Subject: Steering servo for our 1/18 crawler

We build a 1/18 radio-controlled crawler and need a slim steering servo of the 25 g class for it, fitted new and sold as a spare. We expect to use 200,000 a year.

It must stall at 2.5 kg cm (0.245 N m) on 6 V, which is 24.5 N on a 10 mm horn, and bear 0.08 N m for long spells. Unloaded on 4.8 V it should turn 60 degrees in 0.12 s. We steer 90 degrees each way, and overrunning must not wreck it. Play at the horn should stay under 2.5 degrees. The receiver gives 4.8 to 6 V and at most 1.3 A. The truck's servo saver takes the knocks.

Two loose brackets carry the servo by its ends. They are 37 mm apart, reach 12 mm down, and hold it by four M2 screws on 42.8 x 7.8 mm. The screws sit in rubber grommets with a 4.2 mm neck and a 1.8 mm groove, pushed in from the ends; their lower lips sink into the brackets. The truck leaves 17 mm across and 22 mm below the bracket tops. The output axis stands 6.5 mm off the middle of the screw pattern. Our horns need a 25-tooth, 5.9 mm spline, 3.4 mm long, with its tip 12.8 mm above the bracket tops and a 2.3 mm tapping screw.

The lead leaves below the bracket at the output end and reaches a receiver 200 mm away, on three 0.64 mm pins at 2.54 mm pitch. With its lead the servo may weigh 28 g. It runs in dry dust; we tell owners to keep it out of water.

We can pay 2.40 dollars each, packed. It will be made in a toy-servo factory with small moulding presses and hand assembly. The toolroom can grind core pins to 0.01 mm, but side slides are dear, so please use as few as you can.

---

**What the motor and the ratio must do**

At 0.12 s for 60 degrees the output turns at 83.3 rpm. The 1.3 A limit and the price point to a common brushed motor: 12 mm can, 13 mm long, 2.6 mN m stalled at 1 A on 6 V, 19,000 rpm free. A coreless motor would start faster but costs more.

I assume 65% efficiency for four greased spur stages. The stall torque then needs a ratio of at least 245 / (2.6 x 0.65) = 145. On 4.8 V the motor runs free at about 15,200 rpm, so the speed allows at most 15,200 / 83.3 = 182, less what drag takes. I choose 150, near the low end, to leave speed for drag. It gives 2.6 x 150 x 0.65 = 254 N mm, only 4% over the target.

**Four stages folded onto two pins**

Three stages would need about 5.3:1 each. With a 10-tooth pinion at module 0.5, the last wheel would then have 53 teeth and measure 27.5 mm, but the truck leaves 17 mm. Four stages fit: 8:41, 10:41, 9:28 and 10:23, in all 150.4:1.

Set out in one line, their centre distances add up to 31.5 mm. With a wheel at one end and the motor at the other, that is about 44 mm, too long for the 37 mm between the brackets. So the train folds back. Gears 1 and 3 share a middle pin and gear 2 turns on a far pin above the motor. Motor and output are then 16.05 mm apart.

The motor stands upright under the gears. Lying down, it would need a crown or bevel stage. The far pin comes only 0.3 mm from the motor's axis, so it stands on a small bridge over the motor pinion, open on the side where gear 1 meshes.

**Teeth near their limit**

Module and face grow toward the output: 0.3, 0.3, 0.4 and 0.5 mm, with faces of 0.9, 1.3, 2.65 and 4.3 mm. At stall the last mesh carries 245 / 6.03 = 41 N.

Brass gears would be stronger. But the four acetal gears weigh an estimated 1.6 g, and brass is six times as dense. That would add about 8 g and pass the 28 g limit, and four cut gears do not suit the price. I therefore mould them in acetal, with full-round roots. The highest root stress is an estimated 66 MPa at stall, near acetal's yield. The servo saver takes knocks and the controller cuts a stall to a third after a second, but 0.08 N m still leaves 66 x 0.08 / 0.245 = 22 MPa for long spells. This stays open: the most loaded teeth need a wider face or a stronger plastic, worked out for fatigue and warmth. Of the gears, only the motor pinion is brass, since it must grip a knurled 1 mm shaft.

**Holding the output without ball bearings**

The horn pulls at the tip of the spline, 4.35 mm above the middle of the upper bearing; the bearings are 4.65 mm apart. With the tooth force, 45 N along the line of action, added at the worst horn angle, the upper bearing takes 24.5 x 9.0 / 4.65 + 45 x 1.2 / 4.65 = 59 N. On a 6 mm journal with 1.7 mm of full bore that is 5.8 MPa, in a plain greased bore in the cover. A ball bearing would spend money for little gain.

Below, the gear runs on a 4 mm hollow post that rises from the deck. It takes up to 56 N, 8.4 mm above the deck. Over 1.5 mm of full bearing that is 9.3 MPa, the higher of the two. Wear in both bearings has yet to be worked out and tested. Unbraced, the post would lean 56 x 8.4³ / (3 x 9,000 x 15.4) = 0.08 mm, as much as the bearing's whole play. Three buttresses brace it almost up to the journal. The fourth side stays free because gear 3's wheel passes there.

The middle pin spans 11 mm between deck and cover. The two meshes of gear 3 bend it with about 93 N mm; over 0.27 mm³ that is 345 MPa, easy for hardened steel at 1.4 mm.

**Reading the angle and stopping in time**

A carbon potentiometer hangs under the deck, and its shaft runs up through the post into the output gear. It reads the output itself, so no coupling adds play. A magnetic sensor would wear less but costs more. A single flat lets the shaft enter one way only.

A lug on the output wheel meets stops in the cover at 105 degrees each way, inside the potentiometer's 240 degrees. At stall it presses with 245 / 4.6 = 53 N, or 19 MPa in shear over its 2.8 mm² foot.

**A case in three layers**

Two halves split lengthwise would cut every bearing bore in two. I stack three mouldings instead. The middle case has a deck that carries gears above and electrics below, the gear cover closes the top and carries the ears, and the bottom cover closes the base. Each draws straight, without slides. Even the bridge is formed by a core that comes up through the motor's hole.

The material is PBT with 30% glass. Unfilled nylon would swell by half a percent or more in damp air, over 0.04 mm on the 8.65 mm centres, which must hold to 0.03 mm. Walls are 1.05 mm with half a degree of draft, and one degree on the outside of the bottom cover. Ground core pins form the bores and pin seats.

The ears are 1.8 mm thick to suit the rubber grommets, with 4.2 mm seats open to the tip through 2.6 mm slots. Short lips and tabs at the seams locate the covers and hold back some of the dust.

Four 1.6 x 22 mm screws run from below through all three layers and cut 4.35 mm of thread in the gear cover.

**Board and lead**

The board, 17.2 x 12.7 mm, lies under the potentiometer, whose pins are soldered straight into it. Two looped wires run to the motor. The three-core lead passes through a soft grommet clamped in the bottom seam, at least 14.1 mm below the ears and so clear of the brackets. Motor, potentiometer, pins, screws and the lead with its plug are bought.

**Building it by hand**

1. Press both pins into the empty middle case, backed by a nest.
2. Screw in the potentiometer. Press the pinion onto the motor, then push the motor onto its two pegs and glue it.
3. Drop on gears 1, 2 and 3 with grease. Set the potentiometer to mid-track and push on the output gear.
4. Lower the gear cover over the spline. The far pin then meets its wide funnel and leads the middle pin in.
5. Fit the board with lead and grommet, and solder it from the open bottom.
6. Close the bottom cover, drive the screws, test, and stick on the label.

Four screws open the case for new gears. Motor and potentiometer are soldered in, so a failure there means a new servo.

**Check against the brief**

- Stall torque: 0.254 N m calculated against 0.245; to be tested, as the margin hangs on the 65% and a winding some 10 K warmer uses it up. If it falls short, the motor or the ratio must change.
- Lasting 0.08 N m: asks 0.82 mN m of the motor, 31% of stall; heat and the wear of teeth and bearings are to be tested, and the teeth's strength is still open.
- Speed: needs 12,530 rpm of the 15,200 free, on average; the run-up must be added from the rotor's inertia; to be tested.
- Travel: 90 degrees each way lies inside the 105 degree stops; met. Stops against overrun: the 19 MPa holds for a standing stall only; the rotor's impact at speed is still to be calculated, for lug and teeth, and to be tested.
- Play: about 1.9 degrees estimated against 2.5; to be tested. It depends on precision moulds. With ordinary 0.1 mm scatter the fits would have to open, and play would reach about 5 degrees.
- Supply: 1 A at stall on 6 V against 1.3 A, by the motor's rating. A sharp reversal at speed would briefly draw more than stall: the motor has 6 ohms and its back EMF adds nearly 6 V, so up to (6 + 6) / 6 = 2 A. The controller must therefore first brake the motor by shorting it, which draws nothing from the receiver, and drive it back only once the potentiometer shows the output below 20 rpm. The model's position loop does not have this yet, so the limit is missed for now. With it, the back EMF would be at most 6 x 20 x 150.4 / 19,000 = 0.95 V, and the peak (6 + 0.95) / 6 = 1.16 A, or 1.17 A with the logic. The peak current and the time this costs are to be tested.
- Mass: about 25 g with lead against 28 g; an estimate, to be weighed.
- Room: 35.8 mm between brackets 37 mm apart, 15.3 mm across against 17, 19.7 mm deep against 22; met.
- Screw pattern, grommet seats, output axis and spline: met as given. The horn screw has a 2.0 mm pilot.
- Lead: 250 mm, with a 2.54 mm plug; met.
- Dust: short lips only, no seals; to be tested. Water will get in.
- Slides: one, in the grommet's mould.
- Price: not costed; bought parts, mouldings and hand work must be priced at 200,000 a year before release. Moulded gears, plain bearings, a common motor and straight-pull case moulds serve it.

The controller's gains also need a trial on first samples, since a heavy, free-swinging load may make it hunt. The model below does not yet have gains set by such a trial.

design.py (build123d, millimetres) builds the pieces and their assembly, and ends with product, the parts list, where each made piece names the folder of its shop programs. Its other words: bodies: what moves as one, the first standing still; joins: how the copies of a body hold; joints: a tree, each at 0 in the pose drawn; stops: copies that meet at the end of a range; couples: gears, screws, belts and cables; cables: drawn only; order: each copy with the way it comes from, and how far; show: about six seconds of the product at work; part_of: the larger machine; yearly: how many are made in a year; spec: the ratings, loads, sizes and flows of such a product; drives: what moves each axis; tools: tool points with their payload.

FILE: design.py
"""Slim 25 g position servo, 2.5 kg cm: three case mouldings, four spur stages, motor, potentiometer, board and lead."""

import math

from build123d import *


# Case. The three mouldings share one datum: the middle of the footprint, on the floor.
LENGTH, WIDTH = 35.8, 15.3
WALL, DRAFT = 1.05, 0.5
LOWER_SEAM, UPPER_SEAM = 2.0, 16.6
FIT, LIP_FIT = 0.05, 0.02  # a side: at pockets, and at the lips that locate the gear cover
LEAD_IN, TIP_ROOM = 0.3, 0.25  # at mouths, and round the tips of the gears
RIB = 0.9

# Gear cover
COVER_CORNER, EDGE_ROUND = 0.7, 0.25
EAR_SPAN, EAR_Z, EAR_THICK, EAR_COVE, EAR_CORNER = 49, 19.7, 1.8, 0.5, 0.2
MOUNT_PITCH, MOUNT_D, MOUNT_SLOT = (42.8, 7.8), 4.2, 2.6  # four seats for M2 screws in rubber grommets
LEDGE_Z, LEDGE_HALF, LEDGE_END_Z = 28.2, 9.6, 25.3
STEP_X, STEP_Z = -10.1, 27.3
TOP_Z, TOP_WIDTH, TOP_BLEND = 28.5, 13.7, 0.6
TOP_ENDS, TOP_FEET, TOP_FOOT_Z = (-14.3, 14.0), (-16.9, 16.2), 25.1
BOSS_D, BOSS_Z = 12.4, 29.0
FRAME_X, FRAME_LENGTH, FRAME_BAR = -7.3, 8.6, 0.6
LABEL, LABEL_THICK, LABEL_CORNER, LABEL_Z = (7.2, 12.3), 0.1, 0.8, 28.7
CEILING_Z, CROWN = 27.2, (28.2, 11.4)
COLLAR_D, MIDDLE_SOCKET_D, FAR_SOCKET_D = 7.7, 2.8, (2.7, 3.3)
STOP_ANGLE, STOP_BLOCK = 105, 25  # travel to each stop, and the arc of a stop
TRACK_R, TRACK_Z = 5.4, 28.2  # the groove that the stop lug runs in

# Middle case and bottom cover
CASE_CORNER, FLOOR, FLOOR_ROUND = 1.3, 1.0, 0.6
DECK_Z, DECK_THICK = 15.1, 0.8
LIP_HEIGHT, LIP_THICK, END_LIP = 0.8, 0.8, 6.0
SIDE_LIPS = ((-13.6, -5.7), (1.7, 13.6))  # broken where gear 1 reaches the wall
BRIDGE_D, BRIDGE_REACH, BRIDGE_UNDER, BRIDGE_Z = 6.0, 0.9, 16.4, 18.05
POST_D, POST_JOURNAL_D, POST_BORE = 4.25, 4.0, 2.0
BUTTRESS, BUTTRESS_TOP_R, BUTTRESS_REACH = 1.2, 3.2, 9.0
MOTOR_RIB_Z, PIN_BOSS_D = 9.5, 3.2
BOARD_RIB_X, TAB_LENGTH, BOARD_PLAY = (-1.5, 12.0), 3.0, 0.2
MOTOR_WELL_D, MOTOR_WELL, MOTOR_PAD_D, MOTOR_PAD_R = 5.5, 0.2, 1.6, 4.6

# Screws: thread-forming, with precision pan heads to JCIS 10-70
SCREW_PITCH, CORNER_BOSS_R, HEAD_NOTCH_R, HEAD_SEAT_Z = (32.2, 11.7), 1.8, 1.5, 0.95
SCREW_D, SCREW_THREAD, HEAD_D, HEAD_HEIGHT = 1.6, 0.64, 2.8, 0.8
CASE_SCREW, POT_SCREW = 22, 4
CLEAR_D, PILOT_D, PILOT_SPARE, PILOT_ENTRY = 1.8, 1.36, 1.0, 2.0

# Gear train, 150:1. Each stage: module, pinion teeth, wheel teeth, wheel's profile shift, wheel's face.
# Backlash is 0.02 to 0.04 a mesh; with the bearings, the output has under 2 degrees of play.
# With all play taken up and the centres 0.03 wide, every contact ratio stays near 1.1 or above.
STAGES = (
    (0.3, 8, 41, -0.3, 0.9),
    (0.3, 10, 41, -0.35, 1.3),
    (0.4, 9, 28, 0.4, 2.65),
    (0.5, 10, 23, 0.53, 4.3),
)
PRESSURE_ANGLE, PINION_SHIFTS = 20, (0.3, 0.35, 0.35, 0.35)
MESH_WAYS = (0, 180, 0, 0)  # the direction from each pinion to its wheel
PINION_FLANKS, WHEEL_FLANK = (1.7, 1.65, 1.7, 1.75), 1.85  # a full-round root starts so many modules under the tip
OUTPUT_X = 6.5
OUTPUT_CENTRES, PIN_CENTRES, MOTOR_CENTRES = 8.65, 7.7, 7.4  # the moulds must hold these to 0.03
MIDDLE_X = OUTPUT_X - OUTPUT_CENTRES
FAR_X, MOTOR_X = MIDDLE_X - PIN_CENTRES, MIDDLE_X - MOTOR_CENTRES

# The pins are pressed into the middle case and slip into the cover. Ground core pins hold bores and seats to 0.01.
MIDDLE_PIN_D, MIDDLE_PIN, MIDDLE_PIN_Z = 1.4, 16, 11.85
FAR_PIN_D, FAR_PIN, FAR_PIN_Z = 1.2, 9, 16.55
PIN_PRESS, PIN_SLIP, BORE_PLAY = 0.015, 0.02, 0.03  # on the diameter
PIN_CHAMFER, PIN_FLOAT, MIDDLE_FUNNEL, FAR_FUNNEL = 0.1, 0.15, 0.15, 0.4

# The stack of gears. A wheel passes WHEEL_GAP over the next: more than their end float and rock together.
THRUST, GREASE, END_FLOAT, WHEEL_GAP = 0.12, 0.03, 0.15, 0.45
# Under each compound gear: the thrust hub, the recess round it and its depth, and the circle of three gates on the recess's floor.
UNDERSIDES = (
    (3.0, 7.0, 0.3, 5.0),
    (2.6, 9.6, 0.5, 8.2),
    (3.2, 8.2, 0.3, 5.7),
)
GEAR_2_RIM = UNDERSIDES[1][2]  # the rim hangs down round the bridge
GEAR_1_Z, GEAR_2_Z = DECK_Z + THRUST + GREASE, BRIDGE_Z + GREASE
GEAR_3_Z = GEAR_2_Z - GEAR_2_RIM + STAGES[1][4] + WHEEL_GAP
WHEEL_Z = GEAR_3_Z + THRUST + STAGES[2][4] + WHEEL_GAP
WHEEL_TOP_Z = WHEEL_Z + STAGES[3][4]
GEAR_1_HEIGHT, GEAR_2_HEIGHT, GEAR_3_HEIGHT = GEAR_3_Z - GREASE - GEAR_1_Z, WHEEL_Z - GEAR_2_Z, WHEEL_TOP_Z - GEAR_3_Z
GEAR_1_HUB_D, GEAR_1_HUB, GEAR_1_WEB_D = 3.6, 2.0, 8.4
GEAR_3_WELL_D, GEAR_3_WELL = 3.1, 0.8  # the cover's socket reaches into the pinion
PINION_LENGTH, PINION_BORE, PINION_ENTRY, PINION_Z = 1.15, 0.95, 0.1, 15.0

# Output gear: 25T spline, as standard servo horns have it
SPLINE_TEETH, SPLINE_D, SPLINE_ROOT_D, SPLINE_LENGTH, SPLINE_TOP_Z = 25, 5.9, 5.4, 3.4, 32.5
JOURNAL_D, BEARING_PLAY = 6.0, 0.08
HORN_PILOT_D, HORN_PILOT = 2.0, 5.2  # for a 2.3 mm thread-forming horn screw, depth
RECESS, CORING_D, CORING = 1.9, (6.0, 8.0), 2.4
GATE_RECESS_D, GATE_RECESS, GATE_CIRCLE_D = 9.8, 0.3, 8.9
LUG_R, LUG_ARC, LUG_HEIGHT = (4.05, 5.2), 30, 1.1
DRIVE_HOLE, DRIVE_GRIP = 2.1, 0.03  # a D hole whose faceted back presses the potentiometer's flat home
POST_Z = WHEEL_Z + RECESS - GREASE

# Motor and potentiometer hang under the deck
UNDER_DECK = DECK_Z - DECK_THICK
MOTOR_D, MOTOR_CAN, MOTOR_CAP, MOTOR_SHAFT_D = 12, 11.7, 1.3, 1.0
NOSE_D, NOSE, NOSE_PLAY, TAIL_D, TAIL = 4.0, 0.6, 0.02, 4.5, 0.4
PEG_D, PEG, PEG_PITCH = 1.3, 0.6, 8.5  # two pegs in the holes of the motor's face take its torque
KNURL_TEETH, KNURL_D, KNURL_ROOT_D = 12, 1.05, 0.93
MOTOR_TAG_R, MOTOR_TAG_ANGLE, MOTOR_TAG = 6.2, 30, (1.4, 1.0, 0.3)
MOTOR_END_Z = UNDER_DECK - MOTOR_CAN - MOTOR_CAP
POT_D, POT_HEIGHT, POT_BASE, POT_POCKET = 9.5, 4.8, 1.0, 2.5
POT_EAR_X, POT_EAR_D = 6.6, 4.4
POT_SHAFT_D, POT_FLAT, POT_DRIVE = 1.5, 1.1, 1.9
POT_PIN_D, POT_PIN, POT_PIN_PITCH, POT_PIN_Y, POT_TAB = 0.55, 3.0, 2.5, 5.0, (6.6, 5.7)

# Board: parts face the bottom cover. Holes are (x, y) as the board lies in the case, from its middle.
BOARD, BOARD_THICK, BOARD_CORNER, BOARD_X, BOARD_Z = (17.2, 12.7), 0.8, 1.0, 5.5, 7.5
LEAD_HOLES, LEAD_HOLE_D = ((5.0, -1.8), (5.0, 0), (5.0, 1.8)), 0.8  # ground, supply, signal
MOTOR_HOLES, WIRE_HOLE_D = ((-4.35, -3.0), (-4.35, 3.0)), 0.6
POT_HOLES, POT_HOLE_D = tuple((OUTPUT_X - BOARD_X + k * POT_PIN_PITCH, POT_PIN_Y) for k in (1, 0, -1)), 0.8  # ground, wiper, logic supply
MOTOR_WIRE_D, LOOP_X, LOOP_LANE, LOOP_Z = 0.7, 5.5, 5.2, (1.5, 5.25)  # slack in the motor's wires

# Lead, grommet and plug
CORE_D = 1.3
NECK, FLANGE, FLANGE_THICK, SLEEVE, SLEEVE_TAPER = (6.0, 3.0), (7.0, 4.2), 0.9, 2.2, 8
NECK_SQUEEZE, LEAD_SLOT = 0.2, (3.7, 1.1)  # the closed case squeezes the neck onto the lead
LEAD_Z = LOWER_SEAM + NECK[1] / 2
PLUG_PITCH, PLUG, PLUG_COLLAR = 2.54, (2.6, 7.7, 14), 5.0  # JR servo plug for 0.64 mm square pins
PLUG_CAVITY, PLUG_MOUTH, PLUG_FRONT, PLUG_WINDOW, PLUG_WINDOW_Z = 1.8, 1.0, 0.8, (1.2, 1.8), 9.0
CONTACT, CONTACT_SHEET, CONTACT_BOX, CONTACT_CRIMP = 1.7, 0.2, 6.0, 5.5
PLUG_AT, PLUG_DIP, PLUG_TURN, PLUG_ROLL = (23.1, -1.0, 10.5), 23, 9, 16

UP = (Align.CENTER, Align.CENTER, Align.MIN)
DOWN = (Align.CENTER, Align.CENTER, Align.MAX)


def level(z):
    return Plane.XY.offset(z)


def polar(r, angle):
    return r * math.cos(math.radians(angle)), r * math.sin(math.radians(angle))


def drafted(height):
    """How far a drafted wall leans in over that height."""
    return height * math.tan(math.radians(DRAFT))


def tip_radius(module, teeth, shift):
    return module * (teeth / 2 + 1 + shift)


def gear_plan(module, teeth, shift, flank, turn):
    """Involute teeth with full-round roots; the first tooth points along x, turned by turn."""
    pressure = math.radians(PRESSURE_ANGLE)
    base = module * teeth / 2 * math.cos(pressure)
    tip = tip_radius(module, teeth, shift)
    foot = tip - flank * module
    start = max(base, foot)
    pitch = 360 / teeth

    def half_tooth(r):
        roll = math.acos(min(base / r, 1))
        return math.degrees((math.pi / 2 + 2 * shift * math.tan(pressure)) / teeth + math.tan(pressure) - pressure - math.tan(roll) + roll)

    radii = [start + (tip - start) * f for f in (0, 0.1, 0.3, 0.6, 1)]
    lean = math.degrees(math.acos(base / start))
    with BuildSketch(mode=Mode.PRIVATE) as plan:
        with BuildLine():
            for k in range(teeth):
                a = turn + k * pitch
                for side in (-1, 1):
                    Spline([polar(r, a + side * half_tooth(r)) for r in radii])
                    if start > foot:
                        Line(polar(foot, a + side * half_tooth(start)), polar(start, a + side * half_tooth(start)))
                ThreePointArc(polar(tip, a - half_tooth(tip)), polar(tip, a), polar(tip, a + half_tooth(tip)))
                TangentArc(polar(foot, a + half_tooth(start)), polar(foot, a + pitch - half_tooth(start)), tangent=polar(-1, a + half_tooth(start) - lean))
        make_face()
    return plan.sketch


def pinion_plan(stage):
    module, teeth = STAGES[stage][:2]
    return gear_plan(module, teeth, PINION_SHIFTS[stage], PINION_FLANKS[stage], MESH_WAYS[stage])


def wheel_plan(stage):
    """A gap faces the pinion's tooth."""
    module, _, teeth, shift, _ = STAGES[stage]
    return gear_plan(module, teeth, shift, WHEEL_FLANK, MESH_WAYS[stage] + 180 + 180 / teeth)


def sector_plan(inner, outer, start, end):
    with BuildSketch(mode=Mode.PRIVATE) as plan:
        with BuildLine():
            CenterArc((0, 0), inner, start, end - start)
            CenterArc((0, 0), outer, start, end - start)
            Line(polar(inner, start), polar(outer, start))
            Line(polar(inner, end), polar(outer, end))
        make_face()
    return plan.sketch


def corner_plan(radius):
    """Four blocks that run out from the screws to the corners of the case."""
    with BuildSketch(mode=Mode.PRIVATE) as plan:
        with GridLocations(SCREW_PITCH[0] + 2 * radius, SCREW_PITCH[1] + 2 * radius, 2, 2):
            RectangleRounded(4 * radius, 4 * radius, radius)
    return plan.sketch


def room_plan(inset, boss=CORNER_BOSS_R):
    """The inside of the case, between its walls and the four screw bosses."""
    with BuildSketch(mode=Mode.PRIVATE) as plan:
        Rectangle(LENGTH - 2 * inset, WIDTH - 2 * inset)
        add(corner_plan(boss), mode=Mode.SUBTRACT)
    return plan.sketch


def drafted_room(mouth, top):
    """The same, as a core that draws downward."""
    with BuildPart(mode=Mode.PRIVATE) as room:
        with BuildSketch(level(mouth)):
            Rectangle(LENGTH - 2 * WALL, WIDTH - 2 * WALL)
        extrude(amount=top - mouth, taper=DRAFT)
        with BuildSketch(level(top)):
            add(corner_plan(CORNER_BOSS_R + drafted(top - mouth)))
        extrude(amount=mouth - top, taper=DRAFT, mode=Mode.SUBTRACT)
    return room.part


def side_profile(points, width):
    """A side view (x, z), drawn across the case."""
    with BuildPart(mode=Mode.PRIVATE) as prism:
        with BuildSketch(Plane.XZ):
            Polygon(*points, align=None)
        extrude(amount=width / 2, both=True)
    return prism.part


def cover_room():
    """The gear room: full width under the ledges, narrower under the flat top, and hollowed a little round the output wheel."""
    end, drop = LENGTH / 2, LEDGE_Z - CEILING_Z + 0.15
    module, _, teeth, shift, _ = STAGES[3]
    hollow, height = tip_radius(module, teeth, shift) + TIP_ROOM, CEILING_Z - UPPER_SEAM
    with BuildPart(mode=Mode.PRIVATE) as crown:
        with BuildSketch(level(EAR_Z)):
            Rectangle(*CROWN)
        extrude(amount=CEILING_Z - EAR_Z, taper=DRAFT)
        chamfer(crown.edges().filter_by(Axis.Y).group_by(Axis.Z)[-1], WALL)
    with BuildPart(mode=Mode.PRIVATE) as room:
        add(drafted_room(UPPER_SEAM, CEILING_Z))
        add(side_profile([(-end, UPPER_SEAM), (end, UPPER_SEAM), (end, LEDGE_END_Z - drop), (LEDGE_HALF - 0.4, CEILING_Z),
                          (STEP_X + 4.5, CEILING_Z), (-end, LEDGE_END_Z - drop)], WIDTH), mode=Mode.INTERSECT)
        add(crown.part)
        with Locations((OUTPUT_X, 0, UPPER_SEAM)):
            Cone(hollow + drafted(height), hollow, height, align=UP)
    return room.part


def make_gear_cover():
    end, ear_top = LENGTH / 2, EAR_Z + EAR_THICK
    stop = STOP_ANGLE + LUG_ARC / 2
    thrust_z = WHEEL_TOP_Z + END_FLOAT
    with BuildPart() as cover:
        # walls, drafted both ways from the underside of the ears, and cut to the sloping ledges
        with BuildSketch(level(EAR_Z)) as outline:
            RectangleRounded(LENGTH, WIDTH, COVER_CORNER)
        extrude(amount=TOP_Z - EAR_Z, taper=DRAFT)
        add(side_profile([(-end, EAR_Z), (end, EAR_Z), (end, LEDGE_END_Z), (LEDGE_HALF, LEDGE_Z), (-LEDGE_HALF, LEDGE_Z),
                          (STEP_X, STEP_Z), (-end, LEDGE_END_Z)], 2 * WIDTH), mode=Mode.INTERSECT)
        fillet([e for e in cover.edges() if e.bounding_box().min.Z > LEDGE_END_Z - 0.1
                and (abs(e.center().Y) > TOP_WIDTH / 2 or abs(e.center().X) > end - WALL)], EDGE_ROUND)
        # ears, with a cove that runs out round the corners, and four open seats
        with BuildSketch(level(EAR_Z)):
            Rectangle(2 * EAR_SPAN, 2 * WIDTH)
        extrude(amount=EAR_THICK)
        fillet([e for e in cover.edges() if abs(e.center().Z - ear_top) < 0.01 and abs(e.center().X) < EAR_SPAN / 2 and abs(e.center().Y) < WIDTH / 2], EAR_COVE)
        with BuildSketch(level(EAR_Z)):
            Rectangle(EAR_SPAN, WIDTH)
        extrude(amount=TOP_Z - EAR_Z, taper=DRAFT, mode=Mode.INTERSECT)
        with BuildSketch(level(EAR_Z)):
            with GridLocations(*MOUNT_PITCH, 2, 2):
                Circle(MOUNT_D / 2)
            with GridLocations(EAR_SPAN, MOUNT_PITCH[1], 2, 2):
                Rectangle(EAR_SPAN - MOUNT_PITCH[0], MOUNT_SLOT)
        extrude(amount=EAR_THICK, mode=Mode.SUBTRACT)
        fillet([e for e in cover.edges() if abs(e.center().X) > EAR_SPAN / 2 - EAR_CORNER and EAR_Z + 0.1 < e.center().Z < ear_top - 0.1], EAR_CORNER)
        extrude(outline.sketch, amount=UPPER_SEAM - EAR_Z, taper=DRAFT)
        # flat top with its two chamfers, blended at head and foot; the boss and the label frame
        add(side_profile([(TOP_FEET[0], TOP_FOOT_Z), (TOP_FEET[1], TOP_FOOT_Z), (TOP_ENDS[1], TOP_Z), (TOP_ENDS[0], TOP_Z)], TOP_WIDTH))
        fillet([e for e in cover.edges().filter_by(Axis.Y) if abs(e.length - TOP_WIDTH) < 0.01 and e.center().Z > LEDGE_END_Z], TOP_BLEND)
        with BuildSketch(level(TOP_Z)):
            with Locations((OUTPUT_X, 0)):
                Circle(BOSS_D / 2)
            with Locations((FRAME_X, 0)):
                Rectangle(FRAME_LENGTH, TOP_WIDTH)
        extrude(amount=BOSS_Z - TOP_Z)
        with Locations((FRAME_X, 0, LABEL_Z)):
            Box(FRAME_LENGTH - 2 * FRAME_BAR, TOP_WIDTH - 2 * FRAME_BAR, BOSS_Z - LABEL_Z, align=UP, mode=Mode.SUBTRACT)
        add(cover_room(), mode=Mode.SUBTRACT)
        # output bearing, the lug's track and the two stops
        with BuildSketch(level(thrust_z)):
            with Locations((OUTPUT_X, 0)):
                Circle(COLLAR_D / 2)
                add(sector_plan(JOURNAL_D / 2, TRACK_R, stop, stop + STOP_BLOCK))
                add(sector_plan(JOURNAL_D / 2, TRACK_R, -stop - STOP_BLOCK, -stop))
        extrude(amount=CEILING_Z - thrust_z)
        with BuildSketch(level(CEILING_Z)):
            with Locations((OUTPUT_X, 0)):
                add(sector_plan(COLLAR_D / 2, TRACK_R, -stop, stop))
        extrude(amount=TRACK_Z - CEILING_Z, mode=Mode.SUBTRACT)
        bore = (JOURNAL_D + BEARING_PLAY) / 2
        with Locations((OUTPUT_X, 0, thrust_z)):
            Cylinder(bore, BOSS_Z - thrust_z, align=UP, mode=Mode.SUBTRACT)
            Cone(bore + LEAD_IN, bore, LEAD_IN, align=UP, mode=Mode.SUBTRACT)
        # sockets for the upper ends of the gear pins; the far pin meets its wide funnel first, and leads the middle pin in
        middle_z, far_z = thrust_z - GEAR_3_WELL, GEAR_2_Z + GEAR_2_HEIGHT + END_FLOAT
        with Locations((MIDDLE_X, 0, middle_z)):
            Cylinder(MIDDLE_SOCKET_D / 2, CEILING_Z - middle_z, align=UP)
        with Locations((FAR_X, 0, far_z)):
            Cone(FAR_SOCKET_D[0] / 2, FAR_SOCKET_D[1] / 2, CEILING_Z - far_z, align=UP)
        for x, d, mouth, top, funnel in ((MIDDLE_X, MIDDLE_PIN_D, middle_z, MIDDLE_PIN_Z + MIDDLE_PIN, MIDDLE_FUNNEL),
                                         (FAR_X, FAR_PIN_D, far_z, FAR_PIN_Z + FAR_PIN, FAR_FUNNEL)):
            with Locations((x, 0, mouth)):
                Cylinder((d + PIN_SLIP) / 2, top + PIN_FLOAT - mouth, align=UP, mode=Mode.SUBTRACT)
                Cone(d / 2 + funnel, d / 2, funnel, align=UP, mode=Mode.SUBTRACT)
        # stepped pilot holes for the case screws
        depth = HEAD_SEAT_Z + CASE_SCREW + PILOT_SPARE - UPPER_SEAM
        with Locations(level(UPPER_SEAM)):
            with GridLocations(*SCREW_PITCH, 2, 2):
                Cylinder(CLEAR_D / 2, PILOT_ENTRY, align=UP, mode=Mode.SUBTRACT)
                Cone(PILOT_D / 2 + drafted(depth) / 2, PILOT_D / 2 - drafted(depth) / 2, depth, align=UP, mode=Mode.SUBTRACT)
    return cover.part


def output_post():
    """It stands on the deck, and is braced right up to its journal by three buttresses"""
    shank, braced = WHEEL_Z - THRUST - DECK_Z, WHEEL_Z - WHEEL_GAP - DECK_Z
    with BuildPart(mode=Mode.PRIVATE) as post:
        with BuildSketch():
            Rectangle(BUTTRESS, WIDTH - 2 * WALL - LIP_THICK)
            Rectangle(BUTTRESS_REACH, BUTTRESS, align=(Align.MIN, Align.CENTER))
        extrude(amount=braced, taper=DRAFT)
        Cone(BUTTRESS_REACH + WALL, BUTTRESS_TOP_R, braced, align=UP, mode=Mode.INTERSECT)
        Cone(POST_D / 2, POST_D / 2 - drafted(shank), shank, align=UP)
        Cylinder(POST_JOURNAL_D / 2, POST_Z - DECK_Z, align=UP)
        chamfer(post.edges().group_by(Axis.Z)[-1], 0.2)
    return post.part


def make_middle_case():
    inner_x, inner_y = LENGTH / 2 - WALL, WIDTH / 2 - WALL
    pocket = MOTOR_D / 2 + FIT
    board_seat = BOARD_Z + BOARD_THICK
    with BuildPart() as case:
        with BuildSketch(level(LOWER_SEAM)):
            RectangleRounded(LENGTH, WIDTH, CASE_CORNER)
        extrude(amount=UPPER_SEAM - LOWER_SEAM, taper=DRAFT)
        add(drafted_room(LOWER_SEAM, UNDER_DECK), mode=Mode.SUBTRACT)
        # gear deck, and the rim that locates the gear cover
        with BuildSketch(level(DECK_Z)):
            add(room_plan(WALL + LIP_FIT))
        extrude(amount=UPPER_SEAM - DECK_Z, mode=Mode.SUBTRACT)
        with BuildSketch(level(DECK_Z)):
            for x0, x1 in SIDE_LIPS:
                with Locations(((x0 + x1) / 2, 0)):
                    with GridLocations(0, 2 * (inner_y - LIP_FIT) - LIP_THICK, 1, 2):
                        Rectangle(x1 - x0, LIP_THICK)
            with GridLocations(2 * (inner_x - LIP_FIT) - LIP_THICK, 0, 2, 1):
                Rectangle(LIP_THICK, END_LIP)
        extrude(amount=UPPER_SEAM + LIP_HEIGHT - DECK_Z)
        chamfer([e for e in case.edges().group_by(Axis.Z)[-1]
                 if abs(e.center().X) > inner_x - FIT or abs(e.center().Y) > inner_y - FIT], LEAD_IN)
        # bridge over the motor pinion, open toward gear 1, and the post that carries the output gear
        with BuildSketch(level(DECK_Z)):
            with Locations((MOTOR_X, 0)):
                Circle(BRIDGE_D / 2)
            with Locations((MOTOR_X + BRIDGE_REACH + BRIDGE_D / 2, 0)):
                Rectangle(BRIDGE_D, BRIDGE_D, mode=Mode.SUBTRACT)
        extrude(amount=BRIDGE_Z - DECK_Z)
        with Locations((OUTPUT_X, 0, DECK_Z)):
            add(output_post())
        with Locations((MIDDLE_X, 0, DECK_Z)):  # gear 1 runs on this pad
            Cylinder(UNDERSIDES[0][0] / 2, THRUST, align=UP)
        # motor pocket: a partition with the middle pin's boss, and three ribs, led in by one cone; two pegs key the motor
        with BuildSketch(level(UNDER_DECK)):
            with Locations((MOTOR_X + pocket + WALL / 2, 0)):
                Rectangle(WALL, WIDTH - WALL)
            with Locations((MOTOR_X, 0)):
                with GridLocations(0, 2 * pocket + WALL, 1, 2):
                    Rectangle(WALL, WALL)
            with Locations((MOTOR_X - pocket - WALL, 0)):
                Rectangle(2 * WALL, WALL)
        extrude(amount=MOTOR_RIB_Z - UNDER_DECK, taper=DRAFT)
        with BuildSketch(level(UNDER_DECK)):
            with Locations((MIDDLE_X, 0)):
                Circle(PIN_BOSS_D / 2)
            with Locations((MOTOR_X, 0)):
                Rectangle(2 * pocket + WALL, WIDTH, mode=Mode.SUBTRACT)
        extrude(amount=MIDDLE_PIN_Z - RIB - UNDER_DECK, taper=DRAFT)
        with Locations((MOTOR_X, 0, MOTOR_RIB_Z)):
            Cone(pocket + LEAD_IN, pocket, 3 * LEAD_IN, align=UP, mode=Mode.SUBTRACT)
        with BuildSketch(level(UNDER_DECK)):
            with Locations((MOTOR_X, 0)):
                with GridLocations(0, PEG_PITCH, 1, 2):
                    Circle(PEG_D / 2)
        extrude(amount=-PEG, taper=10)
        # four ribs seat the board
        with BuildSketch(level(UNDER_DECK)):
            with Locations(*[(x, 0) for x in BOARD_RIB_X]):
                with GridLocations(0, 2 * inner_y - WALL / 2, 1, 2):
                    Rectangle(WALL, 1.5 * WALL)
        extrude(amount=board_seat - UNDER_DECK, taper=DRAFT)
        # potentiometer pocket, and the boss for its screw
        ear_z = UNDER_DECK - POT_HEIGHT + POT_BASE
        with Locations((OUTPUT_X, 0, UNDER_DECK)):
            Cylinder(POT_D / 2 + FIT + RIB, POT_POCKET, align=DOWN)
            Cylinder(POT_D / 2 + FIT, POT_POCKET, align=DOWN, mode=Mode.SUBTRACT)
        with Locations((OUTPUT_X, 0, UNDER_DECK - POT_POCKET)):
            Cone(POT_D / 2 + FIT + LEAD_IN, POT_D / 2 + FIT, LEAD_IN, align=UP, mode=Mode.SUBTRACT)
        with Locations((OUTPUT_X + POT_EAR_X, 0, ear_z)):
            Cone(SCREW_D, SCREW_D + drafted(UNDER_DECK - ear_z), UNDER_DECK - ear_z, align=UP)
            Cone(PILOT_D / 2 + 0.02, PILOT_D / 2 - 0.02, UNDER_DECK - ear_z, align=UP, mode=Mode.SUBTRACT)
        # holes: motor nose, potentiometer shaft (well clear of it), case screws
        with Locations((MOTOR_X, 0, UNDER_DECK)):
            Cylinder((NOSE_D + NOSE_PLAY) / 2, BRIDGE_UNDER - UNDER_DECK, align=UP, mode=Mode.SUBTRACT)
            Cone(NOSE_D / 2 + 0.15, NOSE_D / 2, 0.15, align=UP, mode=Mode.SUBTRACT)
        with Locations((OUTPUT_X, 0, UNDER_DECK)):
            Cone(POST_BORE / 2, POST_BORE / 2 - drafted(POST_Z - UNDER_DECK), POST_Z - UNDER_DECK, align=UP, mode=Mode.SUBTRACT)
            Cone(POST_BORE / 2 + LEAD_IN, POST_BORE / 2 - LEAD_IN, 2 * LEAD_IN, align=UP, mode=Mode.SUBTRACT)
        height = UPPER_SEAM - LOWER_SEAM
        with Locations(level(LOWER_SEAM)):
            with GridLocations(*SCREW_PITCH, 2, 2):
                Cone(CLEAR_D / 2 + drafted(height), CLEAR_D / 2, height, align=UP, mode=Mode.SUBTRACT)
        # press seats of the gear pins; the far one runs through the bridge, and narrows to stop the pin on its chamfer
        for x, d, floor, mouth in ((MIDDLE_X, MIDDLE_PIN_D, MIDDLE_PIN_Z, DECK_Z + THRUST), (FAR_X, FAR_PIN_D, FAR_PIN_Z, BRIDGE_Z)):
            with Locations((x, 0, floor)):
                Cone(d / 2 - PIN_CHAMFER, (d - PIN_PRESS) / 2, PIN_CHAMFER - PIN_PRESS / 2, align=UP, mode=Mode.SUBTRACT)
            with Locations((x, 0, mouth)):
                Cylinder((d - PIN_PRESS) / 2, mouth - floor - PIN_CHAMFER + PIN_PRESS / 2, align=DOWN, mode=Mode.SUBTRACT)
                Cone(d / 2 - PIN_CHAMFER, d / 2 + PIN_CHAMFER, 2 * PIN_CHAMFER, align=DOWN, mode=Mode.SUBTRACT)
        with Locations((FAR_X, 0, BRIDGE_UNDER)):
            Cylinder(FAR_PIN_D / 2 - PIN_CHAMFER, FAR_PIN_Z - BRIDGE_UNDER, align=UP, mode=Mode.SUBTRACT)
        # notch for the grommet
        with Locations((LENGTH / 2, 0, LOWER_SEAM)):
            Box(3 * WALL, *NECK, align=UP, mode=Mode.SUBTRACT)
    return case.part


def make_bottom_cover():
    inner_x, inner_y = LENGTH / 2 - WALL, WIDTH / 2 - WALL
    with BuildPart() as cover:
        with BuildSketch(level(LOWER_SEAM)):
            RectangleRounded(LENGTH, WIDTH, CASE_CORNER)
        extrude(amount=-LOWER_SEAM, taper=2 * DRAFT)
        fillet(cover.edges().group_by(Axis.Z)[0], FLOOR_ROUND)
        with BuildSketch(level(FLOOR)):
            add(room_plan(WALL + FIT, HEAD_NOTCH_R + LIP_THICK))
        extrude(amount=LOWER_SEAM - FLOOR, mode=Mode.SUBTRACT)
        with Locations((MOTOR_X, 0, FLOOR)):  # room for the motor's tail, and three pads that keep the motor up against the deck
            Cylinder(MOTOR_WELL_D / 2, MOTOR_WELL, align=DOWN, mode=Mode.SUBTRACT)
            with PolarLocations(MOTOR_PAD_R, 3):
                Cylinder(MOTOR_PAD_D / 2, MOTOR_END_Z - FIT - FLOOR, align=UP)
        # corner notches for the screw heads
        with BuildSketch():
            add(corner_plan(HEAD_NOTCH_R))
        extrude(amount=HEAD_SEAT_Z, mode=Mode.SUBTRACT)
        with GridLocations(*SCREW_PITCH, 2, 2):
            Cylinder(CLEAR_D / 2, LOWER_SEAM, align=UP, mode=Mode.SUBTRACT)
        # four tabs locate the cover and trap the board under its seats; a lip locates the far end
        with BuildSketch(level(FLOOR)):
            with Locations(*[(x, 0) for x in BOARD_RIB_X]):
                with GridLocations(0, 2 * (inner_y - FIT) - RIB, 1, 2):
                    Rectangle(TAB_LENGTH, RIB)
        extrude(amount=BOARD_Z - BOARD_PLAY - FLOOR, taper=DRAFT)
        with Locations((-inner_x + FIT + LIP_THICK / 2, 0, FLOOR)):
            Box(LIP_THICK, END_LIP, LOWER_SEAM + LIP_HEIGHT - FLOOR, align=UP)
        chamfer([e for e in cover.edges().group_by(Axis.Z)[-1] if abs(e.center().Y) > inner_y - 3 * FIT], LEAD_IN)
    return cover.part


def make_label():
    with BuildPart() as label:
        with BuildSketch():
            RectangleRounded(*LABEL, LABEL_CORNER)
        extrude(amount=LABEL_THICK)
    return label.part


def compound_gear(stage, height, pin_d, hang=0):
    """The wheel of one stage under the pinion of the next. Its thrust hub stands on z = 0, in a recess that keeps the gates clear"""
    face, underside, bore = STAGES[stage][4], THRUST - hang, (pin_d + BORE_PLAY) / 2
    hub_d, recess_d, recess, _ = UNDERSIDES[stage]
    with BuildPart(mode=Mode.PRIVATE) as gear:
        with BuildSketch(level(underside)):
            add(wheel_plan(stage))
        extrude(amount=face)
        with Locations((0, 0, underside)):
            Cylinder(recess_d / 2, recess, align=UP, mode=Mode.SUBTRACT)
        Cylinder(hub_d / 2, underside + recess, align=UP)
        with BuildSketch(level(underside + face)):
            add(pinion_plan(stage + 1))
        extrude(amount=height - underside - face)
        Cylinder(bore, height, align=UP, mode=Mode.SUBTRACT)
        Cone(bore + PIN_CHAMFER, bore, PIN_CHAMFER, align=UP, mode=Mode.SUBTRACT)
    return gear.part


def make_gear_1():
    top = STAGES[0][4]
    with BuildPart() as gear:
        add(compound_gear(0, GEAR_1_HEIGHT, MIDDLE_PIN_D, THRUST))
        for d, rise in ((GEAR_1_WEB_D, UNDERSIDES[0][2]), (GEAR_1_HUB_D, GEAR_1_HUB - top)):  # the web is dished up over the recess
            with BuildSketch(level(top)):
                Circle(d / 2)
                Circle((MIDDLE_PIN_D + BORE_PLAY) / 2, mode=Mode.SUBTRACT)
            extrude(amount=rise)
    return gear.part


def make_gear_2():
    with BuildPart() as gear:
        add(compound_gear(1, GEAR_2_HEIGHT, FAR_PIN_D, GEAR_2_RIM))
    return gear.part


def make_gear_3():
    with BuildPart() as gear:
        add(compound_gear(2, GEAR_3_HEIGHT, MIDDLE_PIN_D))
        with Locations((0, 0, GEAR_3_HEIGHT)):
            Cylinder(GEAR_3_WELL_D / 2, GEAR_3_WELL, align=DOWN, mode=Mode.SUBTRACT)
    return gear.part


def make_output_gear():
    face, top = STAGES[3][4], SPLINE_TOP_Z - WHEEL_Z
    pitch = 360 / SPLINE_TEETH
    with BuildPart() as spline:
        with BuildSketch(level(top - SPLINE_LENGTH)):
            Polygon(*[polar(d / 2, (k + part) * pitch) for k in range(SPLINE_TEETH)
                      for d, part in ((SPLINE_ROOT_D, -0.42), (SPLINE_D, -0.12), (SPLINE_D, 0.12), (SPLINE_ROOT_D, 0.42))], align=None)
        extrude(amount=SPLINE_LENGTH)
        with Locations((0, 0, top)):  # lead-in for the horn
            Cone(SPLINE_ROOT_D / 2 - 0.1 + SPLINE_LENGTH, SPLINE_ROOT_D / 2 - 0.1, SPLINE_LENGTH, align=DOWN, mode=Mode.INTERSECT)
    with BuildPart() as gear:
        with BuildSketch():
            add(wheel_plan(3))
        extrude(amount=face)
        Cylinder(JOURNAL_D / 2, top - SPLINE_LENGTH, align=UP)
        add(spline.part)
        with BuildSketch(level(face)):  # stop lug
            add(sector_plan(*LUG_R, -LUG_ARC / 2, LUG_ARC / 2))
        extrude(amount=LUG_HEIGHT)
        with Locations((0, 0, top)):
            Cone(HORN_PILOT_D / 2 - drafted(HORN_PILOT), HORN_PILOT_D / 2, HORN_PILOT, align=DOWN, mode=Mode.SUBTRACT)
            Cone(HORN_PILOT_D / 2 - LEAD_IN, HORN_PILOT_D / 2 + LEAD_IN, 2 * LEAD_IN, align=DOWN, mode=Mode.SUBTRACT)
        # coring, and a shallow recess for the gates
        for d, depth in ((CORING_D[1], CORING), (GATE_RECESS_D, GATE_RECESS)):
            with BuildSketch():
                Circle(d / 2)
                Circle(CORING_D[0] / 2, mode=Mode.SUBTRACT)
            extrude(amount=depth, mode=Mode.SUBTRACT)
        # the recess that runs on the post, and the D hole, whose flat faces the lug: the potentiometer fits one way only
        bore = (POST_JOURNAL_D + BEARING_PLAY) / 2
        Cylinder(bore, RECESS, align=UP, mode=Mode.SUBTRACT)
        Cone(bore + 0.15, bore, 0.15, align=UP, mode=Mode.SUBTRACT)
        with BuildSketch(level(RECESS)):
            RegularPolygon(POT_SHAFT_D / 2, 6, major_radius=False, rotation=30)
            with Locations((POT_FLAT - DRIVE_GRIP, 0)):
                Rectangle(POT_SHAFT_D, 2 * POT_SHAFT_D, mode=Mode.SUBTRACT)
        extrude(amount=DRIVE_HOLE, mode=Mode.SUBTRACT)
        chamfer([e for e in gear.edges() if abs(e.center().Z - RECESS) < 0.01 and e.length < math.pi * POT_SHAFT_D], LEAD_IN)
    return gear.part


def make_motor_pinion():
    with BuildPart() as pinion:  # pressed onto the motor shaft
        with BuildSketch():
            add(pinion_plan(0))
        extrude(amount=PINION_LENGTH)
        Cylinder(PINION_BORE / 2, PINION_LENGTH, align=UP, mode=Mode.SUBTRACT)
        Cone(PINION_BORE / 2 + PINION_ENTRY, PINION_BORE / 2, PINION_ENTRY, align=UP, mode=Mode.SUBTRACT)
    return pinion.part


def make_grommet():
    """Along x, from the outer face of the end wall; its slot is stretched over the lead"""
    groove = WALL + 2 * FIT
    with BuildPart() as grommet:
        with BuildSketch(Plane.YZ):
            RectangleRounded(*FLANGE, 0.8)
        extrude(amount=SLEEVE, taper=SLEEVE_TAPER)
        with BuildSketch(Plane.YZ):
            Rectangle(NECK[0], NECK[1] + 2 * NECK_SQUEEZE)
        extrude(amount=-groove)
        with BuildSketch(Plane.YZ.offset(-groove)):
            RectangleRounded(*FLANGE, 0.8)
        extrude(amount=-FLANGE_THICK)
        with BuildSketch(Plane.YZ):
            SlotOverall(*LEAD_SLOT)
        extrude(amount=SLEEVE, both=True, mode=Mode.SUBTRACT)
    return grommet.part


def make_board():
    """Parts side up; it lies turned over in the case"""
    with BuildPart() as board:
        with BuildSketch():
            RectangleRounded(*BOARD, BOARD_CORNER)
            for holes, d in ((LEAD_HOLES, LEAD_HOLE_D), (MOTOR_HOLES, WIRE_HOLE_D), (POT_HOLES, POT_HOLE_D)):
                with Locations(*[(x, -y) for x, y in holes]):
                    Circle(d / 2, mode=Mode.SUBTRACT)
        extrude(amount=BOARD_THICK)
    return board.part


def make_motor():
    """Steel can with its nose and two fixing holes, brush cap and two solder tags; the front face lies on z = 0"""
    with BuildPart() as motor:
        Cylinder(MOTOR_D / 2, MOTOR_CAN, align=DOWN)
        fillet(motor.edges().group_by(Axis.Z)[-1], 0.5)
        Cylinder(NOSE_D / 2, NOSE, align=UP)
        with GridLocations(0, PEG_PITCH, 1, 2):
            Cylinder(PEG_D / 2 + FIT, PEG + 0.2, align=DOWN, mode=Mode.SUBTRACT)
        with Locations((0, 0, -MOTOR_CAN - MOTOR_CAP / 2)):
            Cylinder(MOTOR_D / 2 - 0.2, MOTOR_CAP)
            with PolarLocations(MOTOR_TAG_R, 2, -MOTOR_TAG_ANGLE, 4 * MOTOR_TAG_ANGLE):
                Box(*MOTOR_TAG)
        with Locations((0, 0, -MOTOR_CAN - MOTOR_CAP)):
            Cylinder(TAIL_D / 2, TAIL, align=DOWN)
        with Locations((0, 0, NOSE)):
            Cylinder(MOTOR_SHAFT_D / 2 + 0.02, NOSE + MOTOR_CAN + MOTOR_CAP, align=DOWN, mode=Mode.SUBTRACT)
    return motor.part


def make_motor_shaft():
    out = PINION_Z + PINION_LENGTH - UNDER_DECK
    with BuildPart() as shaft:
        with Locations((0, 0, out - PINION_LENGTH)):
            Cylinder(MOTOR_SHAFT_D / 2, out - PINION_LENGTH + MOTOR_CAN + MOTOR_CAP, align=DOWN)
        with BuildSketch(level(out)):  # straight knurl under the pinion
            Polygon(*[polar(d / 2, (k + part) * 360 / KNURL_TEETH) for k in range(KNURL_TEETH)
                      for d, part in ((KNURL_D, 0), (KNURL_ROOT_D, 0.5))], align=None)
        extrude(amount=-PINION_LENGTH)
    return shaft.part


def make_potentiometer():
    """Round case on a base with a screw ear and three pins for the board; the front face lies on z = 0"""
    with BuildPart() as pot:
        Cylinder(POT_D / 2, POT_HEIGHT, align=DOWN)
        chamfer(pot.edges().group_by(Axis.Z)[-1], LEAD_IN)
        with BuildSketch(level(-POT_HEIGHT)):
            with Locations((POT_EAR_X / 2, 0)):
                SlotCenterToCenter(POT_EAR_X, POT_EAR_D)
            Rectangle(*POT_TAB, align=(Align.CENTER, Align.MIN))
            with Locations((POT_EAR_X, 0)):
                Circle(CLEAR_D / 2, mode=Mode.SUBTRACT)
        extrude(amount=POT_BASE)
        with Locations((0, POT_PIN_Y, -POT_HEIGHT)):
            with GridLocations(POT_PIN_PITCH, 0, 3, 1):
                Cylinder(POT_PIN_D / 2, POT_PIN, align=DOWN)
        Cylinder(POT_SHAFT_D / 2 + 0.02, POT_HEIGHT - POT_BASE, align=DOWN, mode=Mode.SUBTRACT)
    return pot.part


def make_potentiometer_shaft():
    """One flat at its end takes the drive from the output gear; at mid-track it faces the screw ear"""
    shoulder, inside = POST_Z - LEAD_IN - UNDER_DECK, POT_HEIGHT - POT_BASE
    with BuildPart() as shaft:
        with Locations((0, 0, shoulder)):
            Cylinder(POT_SHAFT_D / 2, shoulder + inside, align=DOWN)
        with BuildSketch(level(shoulder)):
            Circle(POT_SHAFT_D / 2)
            with Locations((POT_FLAT, 0)):
                Rectangle(POT_SHAFT_D, POT_SHAFT_D, mode=Mode.SUBTRACT)
        extrude(amount=LEAD_IN + POT_DRIVE)
        chamfer(shaft.edges().group_by(Axis.Z)[-1], 0.15)
    return shaft.part


def gear_pin(d, length):
    with BuildPart() as pin:
        Cylinder(d / 2, length, align=UP)
        chamfer(pin.edges().filter_by(GeomType.CIRCLE), PIN_CHAMFER)
    return pin.part


def make_middle_pin():
    return gear_pin(MIDDLE_PIN_D, MIDDLE_PIN)


def make_far_pin():
    return gear_pin(FAR_PIN_D, FAR_PIN)


def tapping_screw(length):
    """The head bears on z = 0 and the shank points to -z."""
    with BuildPart() as screw:
        Cylinder(HEAD_D / 2, HEAD_HEIGHT, align=UP)
        fillet(screw.edges().group_by(Axis.Z)[-1], 0.45)
        Cylinder(SCREW_D / 2, length, align=DOWN)
        chamfer(screw.edges().group_by(Axis.Z)[0], 0.25)
        with BuildSketch(level(HEAD_HEIGHT)):  # cross recess
            Rectangle(1.7, 0.45)
            Rectangle(0.45, 1.7)
        extrude(amount=-0.6, mode=Mode.SUBTRACT)
    return screw.part


def make_case_screw():
    return tapping_screw(CASE_SCREW)


def make_potentiometer_screw():
    return tapping_screw(POT_SCREW)


def make_plug_housing():
    """The wires enter at z = 0 and the mouths are on top."""
    thick, wide, long = PLUG
    with BuildPart() as plug:
        Box(thick, wide, long, align=UP)
        chamfer(plug.edges().filter_by(Axis.Z).group_by(Axis.X)[-1], 0.4)  # keys the plug in the receiver
        Box(thick, wide + 0.4, PLUG_COLLAR, align=UP)
        with GridLocations(0, PLUG_PITCH, 1, 3):
            Box(PLUG_CAVITY, PLUG_CAVITY, long - PLUG_FRONT, align=UP, mode=Mode.SUBTRACT)
            Box(PLUG_MOUTH, PLUG_MOUTH, long, align=UP, mode=Mode.SUBTRACT)
        with BuildSketch(level(long)):
            with GridLocations(0, PLUG_PITCH, 1, 3):
                Rectangle(PLUG_MOUTH + 0.5, PLUG_MOUTH + 0.5)
        extrude(amount=-0.4, taper=40, mode=Mode.SUBTRACT)
        with Locations((-thick / 2, 0, PLUG_WINDOW_Z)):  # latch windows
            with GridLocations(0, PLUG_PITCH, 1, 3):
                Box(thick / 2, *PLUG_WINDOW, mode=Mode.SUBTRACT)
    return plug.part


def make_socket_contact():
    """Crimp barrel, socket box and the lance that latches in the housing's window"""
    top = PLUG[2] - PLUG_FRONT
    with BuildPart() as contact:
        with BuildSketch(level(top)):
            Rectangle(CONTACT, CONTACT)
            Rectangle(CONTACT - 2 * CONTACT_SHEET, CONTACT - 2 * CONTACT_SHEET, mode=Mode.SUBTRACT)
        extrude(amount=-CONTACT_BOX)
        with BuildSketch(level(top - CONTACT_BOX)):
            Circle(CONTACT / 2 - 0.02)
            Circle(CORE_D / 2, mode=Mode.SUBTRACT)
        extrude(amount=-CONTACT_CRIMP)
        with Locations((-CONTACT / 2, 0, PLUG_WINDOW_Z)):
            Box(2 * CONTACT_SHEET, PLUG_WINDOW[0] - 0.2, PLUG_WINDOW[1] - 0.1)
    return contact.part

PLUG_PLACE = Location(PLUG_AT) * Rotation(0, 0, PLUG_TURN) * Rotation(-90 - PLUG_DIP, 0, 0) * Rotation(0, 0, PLUG_ROLL)
SCREW_PLACES = [Location((place.position.X, place.position.Y, HEAD_SEAT_Z), (180, 0, 0)) for place in GridLocations(*SCREW_PITCH, 2, 2)]

if __name__ == "__main__":
    assembly = Compound(children=[
        Location((0, 0, 0)) * make_middle_case(),  # Middle case-1
        Location((0, 0, 0)) * make_gear_cover(),  # Gear cover-1
        Location((0, 0, 0)) * make_bottom_cover(),  # Bottom cover-1
        Location((FRAME_X, 0, LABEL_Z)) * make_label(),  # Label-1
        Location((OUTPUT_X, 0, WHEEL_Z)) * make_output_gear(),  # Output gear-1
        Location((MIDDLE_X, 0, GEAR_3_Z)) * make_gear_3(),  # Third gear-1
        Location((FAR_X, 0, GEAR_2_Z)) * make_gear_2(),  # Second gear-1
        Location((MIDDLE_X, 0, GEAR_1_Z)) * make_gear_1(),  # First gear-1
        Location((MIDDLE_X, 0, MIDDLE_PIN_Z)) * make_middle_pin(),  # Middle pin-1
        Location((FAR_X, 0, FAR_PIN_Z)) * make_far_pin(),  # Far pin-1
        Location((MOTOR_X, 0, PINION_Z)) * make_motor_pinion(),  # Motor pinion-1
        Location((MOTOR_X, 0, UNDER_DECK)) * make_motor(),  # Motor-1
        Location((MOTOR_X, 0, UNDER_DECK)) * make_motor_shaft(),  # Motor shaft-1
        Location((OUTPUT_X, 0, UNDER_DECK)) * make_potentiometer(),  # Potentiometer-1
        Location((OUTPUT_X, 0, UNDER_DECK)) * make_potentiometer_shaft(),  # Potentiometer shaft-1
        Location((OUTPUT_X + POT_EAR_X, 0, UNDER_DECK - POT_HEIGHT), (180, 0, 0)) * make_potentiometer_screw(),  # Potentiometer screw-1
        Location((BOARD_X, 0, BOARD_Z + BOARD_THICK), (180, 0, 0)) * make_board(),  # Control board-1
        Location((LENGTH / 2, 0, LEAD_Z)) * make_grommet(),  # Grommet-1
        *[place * make_case_screw() for place in SCREW_PLACES],  # Case screw
        PLUG_PLACE * make_plug_housing(),  # Plug housing-1
        *[PLUG_PLACE * place * make_socket_contact() for place in GridLocations(0, PLUG_PITCH, 1, 3)],  # Socket contact
    ])


def headings(points):
    """The direction at each point of a smooth run."""
    legs = [(Vector(b) - Vector(a)).normalized() for a, b in zip(points, points[1:])]
    return [legs[0], *((a + b).normalized() for a, b in zip(legs, legs[1:])), legs[-1]]


def wire(points, d, finish, held):
    """A cable through the points; held gives the direction at those points where a part sets it."""
    ways = headings(points)
    for k, way in held.items():
        ways[k] = Vector(way).normalized()
    return {"d": d, "finish": finish, "through": [["case", list(Vector(p)), list(w)] for p, w in zip(points, ways)]}


# The lead is wound twice round the case. Each row: x, y and z of the red core, and the ribbon's roll (0: on edge, brown on top).
LEAD_WAY = [
    (LENGTH / 2 - WALL - 2 * FIT - FLANGE_THICK, 0, LEAD_Z, 90), (LENGTH / 2 + SLEEVE, 0, LEAD_Z, 90),
    (24.1, 1.7, 4.3, 60), (26.2, 5.5, 7.0, 30), (25.4, 8.8, 11.4, 15), (21.6, 10.4, 13.1, 0), (15.6, 10.6, 11.2, -5),
    (4.1, 9.0, 7.9, -5), (-8.9, 8.9, 5.4, 0), (-16.2, 8.9, 6.1, 5), (-19.8, 6.2, 5.3, 0), (-20.1, -2.8, 5.1, -5),
    (-18.8, -8.6, 6.1, 0), (-12.5, -11.4, 5.8, 0), (-5.1, -11.8, 5.3, -5), (3.8, -11.4, 5.0, 0), (10.8, -9.5, 4.0, 5),
    (17.9, -8.4, 6.2, 0), (19.9, -5.7, 7.5, -10), (19.8, 0.9, 9.9, 0), (19.2, 6.7, 12.6, 5), (15.2, 9.4, 14.1, 10),
    (0.3, 9.3, 11.5, -10), (-13.4, 11.2, 11.7, -15), (-19.2, 8.6, 10.4, -30), (-23.5, 3.3, 7.2, -20), (-24.5, -2.7, 4.6, 5),
    (-20.2, -8.8, 2.0, 20), (-15.3, -10.3, 2.4, 60), (-12.1, -10.3, 2.6, 110), (1.2, -9.2, 6.4, 135), (7.1, -9.4, 9.5, 140),
    (16.2, -10.4, 14.1, 130), (20.5, -7.7, 13.9, 95),
]


def lead_core(side, finish):
    """side: 1 brown, 0 red, -1 yellow. Inside the case the core sweeps up into its hole in one quarter circle."""
    x, y = LEAD_HOLES[1 - side]
    hole, bend = Vector(BOARD_X + x, y, BOARD_Z), BOARD_Z - LEAD_Z
    middle = [Vector(row[:3]) for row in LEAD_WAY]
    ways = headings([*middle, PLUG_AT])
    ways[1] = ways[0]  # straight through the grommet
    ribbon = []
    for point, way, row in zip(middle, ways, LEAD_WAY):
        right = way.cross(Vector(0, 0, 1)).normalized()
        rise, reach = polar(side * CORE_D, row[3])
        ribbon.append(point + right.cross(way) * rise + right * reach)
    mouth, crimp = [(PLUG_PLACE * Location((0, -side * PLUG_PITCH, z))).position for z in (0, CONTACT_CRIMP)]
    points = [hole, (hole.X + bend, ribbon[0].Y, LEAD_Z), *ribbon, mouth, crimp]
    return wire(points, CORE_D, finish, {0: (0, 0, -1), 1: ways[0], 2: ways[0], 3: ways[0], -2: crimp - mouth})


def motor_wire(k, finish):
    """From the brush cap's tag to its hole, in a loop that lets the board be lifted out of the case"""
    side = 2 * k - 1
    (x, y), (hole_x, hole_y) = polar(MOTOR_TAG_R + MOTOR_TAG[0] / 2, side * MOTOR_TAG_ANGLE), MOTOR_HOLES[k]
    tag, hole = Vector(MOTOR_X + x, y, MOTOR_END_Z + MOTOR_CAP / 2), Vector(BOARD_X + hole_x, hole_y, BOARD_Z)
    out, back = Vector(LOOP_X, side * LOOP_LANE, LOOP_Z[0]), Vector(LOOP_X, hole.Y, LOOP_Z[1])
    turn = (out + back) / 2 + Vector((back - out).length / 2, 0, 0)
    points = [tag, out, turn, back, (hole.X + hole.Z - back.Z, hole.Y, back.Z), hole]
    return wire(points, MOTOR_WIRE_D, finish, {0: (x, y, 0), 1: (1, 0, 0), 2: back - out, 3: (-1, 0, 0), 4: (-1, 0, 0), 5: (0, 0, 1)})


def hinge(name, x, **more):
    return {"name": name, "type": "hinge", "on": "case", "moves": name, "at": [x, 0, WHEEL_Z], "axis": [0, 0, 1], **more}


def mesh(stage, follows, drive, pinion, wheel):
    return {"follows": follows, "drive": drive, "ratio": -STAGES[stage][2] / STAGES[stage][1], "between": [pinion, wheel]}


def screw_entry(length, grams):
    return {"bought": f"thread-forming screw {SCREW_D} x {length}, cross recess, pan head to JCIS 10-70", "material": "steel, black zinc plated",
            "finish": "blackened steel", "grams": grams,
            "threads": [{"male": True, "d": SCREW_D, "pitch": -SCREW_THREAD, "from": [0, 0, 0], "to": [0, 0, -length]}]}


def pin_entry(d, length):
    return {"bought": f"gear pin {d:g} x {length}, hardened and ground steel", "material": "hardened steel, 60 HRC", "finish": "ground steel"}


MOTOR = "brushed DC motor 12 x 13, 6 V, 19000 rpm, stall 2.6 mN m at 1 A, knurled 1 mm shaft"
POTENTIOMETER = "servo potentiometer 9.5 mm, 5k linear, 240 deg, 0.05 W, 1.5 mm D shaft, board pins"
LEAD = "servo lead 250 mm, 3 x 26 AWG ribbon, with JR plug 2.54 mm, 3 A"
CASE_PLASTIC = {"material": "PBT-GF30", "finish": "#26272a plastic"}
GEAR_PLASTIC = {"material": "acetal (POM)", "finish": "white plastic"}  # the gears run in silicone grease, which is not drawn
MOTOR_STALL = 2.6  # N mm
STALL_TORQUE = 0.245  # N m, rated at 6 V
HORN = 10  # the radius at which the rated pull acts

product = {
    "name": "Slim 25 g servo, 2.5 kg cm, plastic gears",
    "yearly": 200000,
    "pieces": {
        "Gear cover": {"folder": "gear_cover", **CASE_PLASTIC},
        "Middle case": {"folder": "middle_case", **CASE_PLASTIC},
        "Bottom cover": {"folder": "bottom_cover", **CASE_PLASTIC},
        "Label": {"folder": "label", "material": "PET", "finish": "#e3d65c plastic"},
        "Output gear": {"folder": "output_gear", **GEAR_PLASTIC},
        "Third gear": {"folder": "third_gear", **GEAR_PLASTIC},
        "Second gear": {"folder": "second_gear", **GEAR_PLASTIC},
        "First gear": {"folder": "first_gear", **GEAR_PLASTIC},
        "Motor pinion": {"folder": "motor_pinion", "material": "brass C360", "finish": "brass"},
        "Grommet": {"folder": "grommet", "material": "TPE", "finish": "black rubber"},
        "Control board": {"folder": "control_board", "material": "FR4", "finish": "green"},
        "Motor": {"bought": MOTOR, "material": "steel, nickel plated", "finish": "nickel", "grams": 6.9},
        "Motor shaft": {"bought": MOTOR, "material": "stainless steel", "finish": "steel", "grams": 0.1},
        "Potentiometer": {"bought": POTENTIOMETER, "material": "zinc steel", "finish": "zinc steel", "grams": 1.3},
        "Potentiometer shaft": {"bought": POTENTIOMETER, "material": "brass", "finish": "brass", "grams": 0.2},
        "Middle pin": pin_entry(MIDDLE_PIN_D, MIDDLE_PIN),
        "Far pin": pin_entry(FAR_PIN_D, FAR_PIN),
        "Case screw": screw_entry(CASE_SCREW, 0.33),
        "Potentiometer screw": screw_entry(POT_SCREW, 0.08),
        "Plug housing": {"bought": LEAD, "material": "PA6", "finish": "black plastic", "grams": 0.2},
        "Socket contact": {"bought": LEAD, "material": "phosphor bronze, gold plated", "finish": "gold", "grams": 0.08},
    },
    "bodies": {
        "case": ["Middle case-1"],
        "output": ["Output gear-1", "Potentiometer shaft-1"],
        "third gear": ["Third gear-1"],
        "second gear": ["Second gear-1"],
        "first gear": ["First gear-1"],
        "rotor": ["Motor shaft-1", "Motor pinion-1"],
    },
    "joins": [
        ["Motor pinion-1", "Motor shaft-1", "press"],
        ["Output gear-1", "Potentiometer shaft-1", "press"],  # a light push fit, which a hand pulls off
        ["Middle pin-1", "Middle case-1", "press"],
        ["Far pin-1", "Middle case-1", "press"],
        ["Potentiometer-1", "Control board-1", "solder"],
        ["Motor-1", "Middle case-1", "glue"],
        ["Label-1", "Gear cover-1", "glue"],
    ],
    "joints": [
        hinge("output", OUTPUT_X, range=[-STOP_ANGLE, STOP_ANGLE]),
        hinge("third gear", MIDDLE_X),
        hinge("second gear", FAR_X),
        hinge("first gear", MIDDLE_X),
        hinge("rotor", MOTOR_X),
    ],
    # Stops and teeth bear the stall torque, which the controller cuts to a third after a second. The truck's servo saver takes knocks.
    "stops": [{"joint": "output", "at": side * STOP_ANGLE, "between": ["Output gear-1", "Gear cover-1"]} for side in (-1, 1)],
    "couples": [
        mesh(3, "third gear", "output", "Third gear-1", "Output gear-1"),
        mesh(2, "second gear", "third gear", "Second gear-1", "Third gear-1"),
        mesh(1, "first gear", "second gear", "First gear-1", "Second gear-1"),
        mesh(0, "rotor", "first gear", "Motor pinion-1", "First gear-1"),
    ],
    "drives": [{"joint": "output", "by": ["Motor-1", "Motor shaft-1"], "rated": 0.08, "peak": STALL_TORQUE, "speed": 500, "brake": False}],
    # The payload is the stall pull on a 10 mm horn, and a third of it may last. No horn is supplied, so it stands on the axis
    "tools": [{"on": "Output gear-1", "at": [OUTPUT_X, 0, SPLINE_TOP_Z], "payload_kg": 2.5}],
    # Supply: 4.8 to 6 V from the receiver (a charged pack's 7.2 V does no harm), 1 A at stall, by the red and brown cores to J1.
    # Logic: 3.3 V, 10 mA, from the regulator U2, for the controller U1, the gates and the potentiometer.
    # Motor: the H-bridge Q1 to Q4 (3.6 A; U1 drives each gate by itself, with dead time), J2, two wires.
    # Potentiometer: its three pins are soldered into the board; the wiper is filtered and goes to U1's converter.
    # Command: pulses of 3 to 6 V on the yellow core, J1, the level shifter Q5, U1. There is no brake or stop button.
    # U1 is flashed through TP1 with the position loop, which keeps within 90 degrees each way and lets go when the pulses stop.
    "cables": [
        lead_core(1, "#7a5040 plastic"), lead_core(0, "#d8403a plastic"), lead_core(-1, "#f0b014 plastic"),
        motor_wire(0, "red plastic"), motor_wire(1, "black plastic"),
    ],
    "order": [
        {"put": ["Middle case-1"]},
        # The pins are pressed while the case is empty, on a nest that backs the boss and, through the motor's hole, the bridge
        {"put": ["Middle pin-1", "Far pin-1"], "from": [0, 0, 1], "travel": 15},
        {"put": ["Potentiometer-1", "Potentiometer shaft-1"], "from": [0, 0, -1], "travel": 30},
        {"put": ["Potentiometer screw-1"], "from": [0, 0, -1], "travel": 15},
        {"group": "motor", "steps": [{"put": ["Motor-1", "Motor shaft-1"]}, {"put": ["Motor pinion-1"], "from": [0, 0, 1], "travel": 5}]},
        {"put": ["@motor"], "from": [0, 0, -1], "travel": 20},
        {"put": ["First gear-1"], "from": [0, 0, 1], "travel": 15},
        {"put": ["Second gear-1"], "from": [0, 0, 1], "travel": 12},
        {"put": ["Third gear-1"], "from": [0, 0, 1], "travel": 10},
        # The potentiometer is set to mid-track and backed from below; the gear goes on with its lug over the flat
        {"put": ["Output gear-1"], "from": [0, 0, 1], "travel": 8},
        {"put": ["Gear cover-1"], "from": [0, 0, 1], "travel": 20},
        # The board comes flashed, with lead, grommet and motor wires on it. It drops over the potentiometer's pins;
        # these and the motor's two tags are then soldered from the open bottom. Cables have no steps
        {"put": ["Control board-1"], "from": [0, 0, -1], "travel": 12},
        {"put": ["Grommet-1"], "from": [0, 0, -1], "travel": 8},
        {"put": ["Bottom cover-1"], "from": [0, 0, -1], "travel": 8},
        {"put": [f"Case screw-{k}" for k in (1, 2, 3, 4)], "from": [0, 0, -1], "travel": 25},
        {"put": ["Label-1"], "from": [0, 0, 1], "travel": 5},
        # The plug comes crimped on the lead; this step only tucks it under the wound lead
        {"put": ["Plug housing-1", "Socket contact-1", "Socket contact-2", "Socket contact-3"], "from": [1, 0, 0], "travel": 10},
    ],
    "show": [
        {"move": {"output": 45}, "seconds": 0.8}, {"move": {"output": -45}, "seconds": 1.2},
        {"move": {"output": 90}, "seconds": 1.5}, {"move": {"output": -90}, "seconds": 1.7}, {"move": {"output": 0}, "seconds": 0.8},
    ],
    "part_of": "radio-controlled truck",
    "spec": {
        "grams": 23,
        "volts": 6, "watts": 6,
        "loads": [
            {"joint": "output", "newton_metres": STALL_TORQUE},
            {"on": "Output gear-1", "newtons": 1000 * STALL_TORQUE / HORN, "way": [0, 1, 0], "at": [OUTPUT_X, 0, SPLINE_TOP_Z]},
        ],
        "work": [{"drive": "rotor", "by": "motor", "out": "output", "travel": 180, "newtons": 1000 * STALL_TORQUE, "rated": MOTOR_STALL}],
    },
}
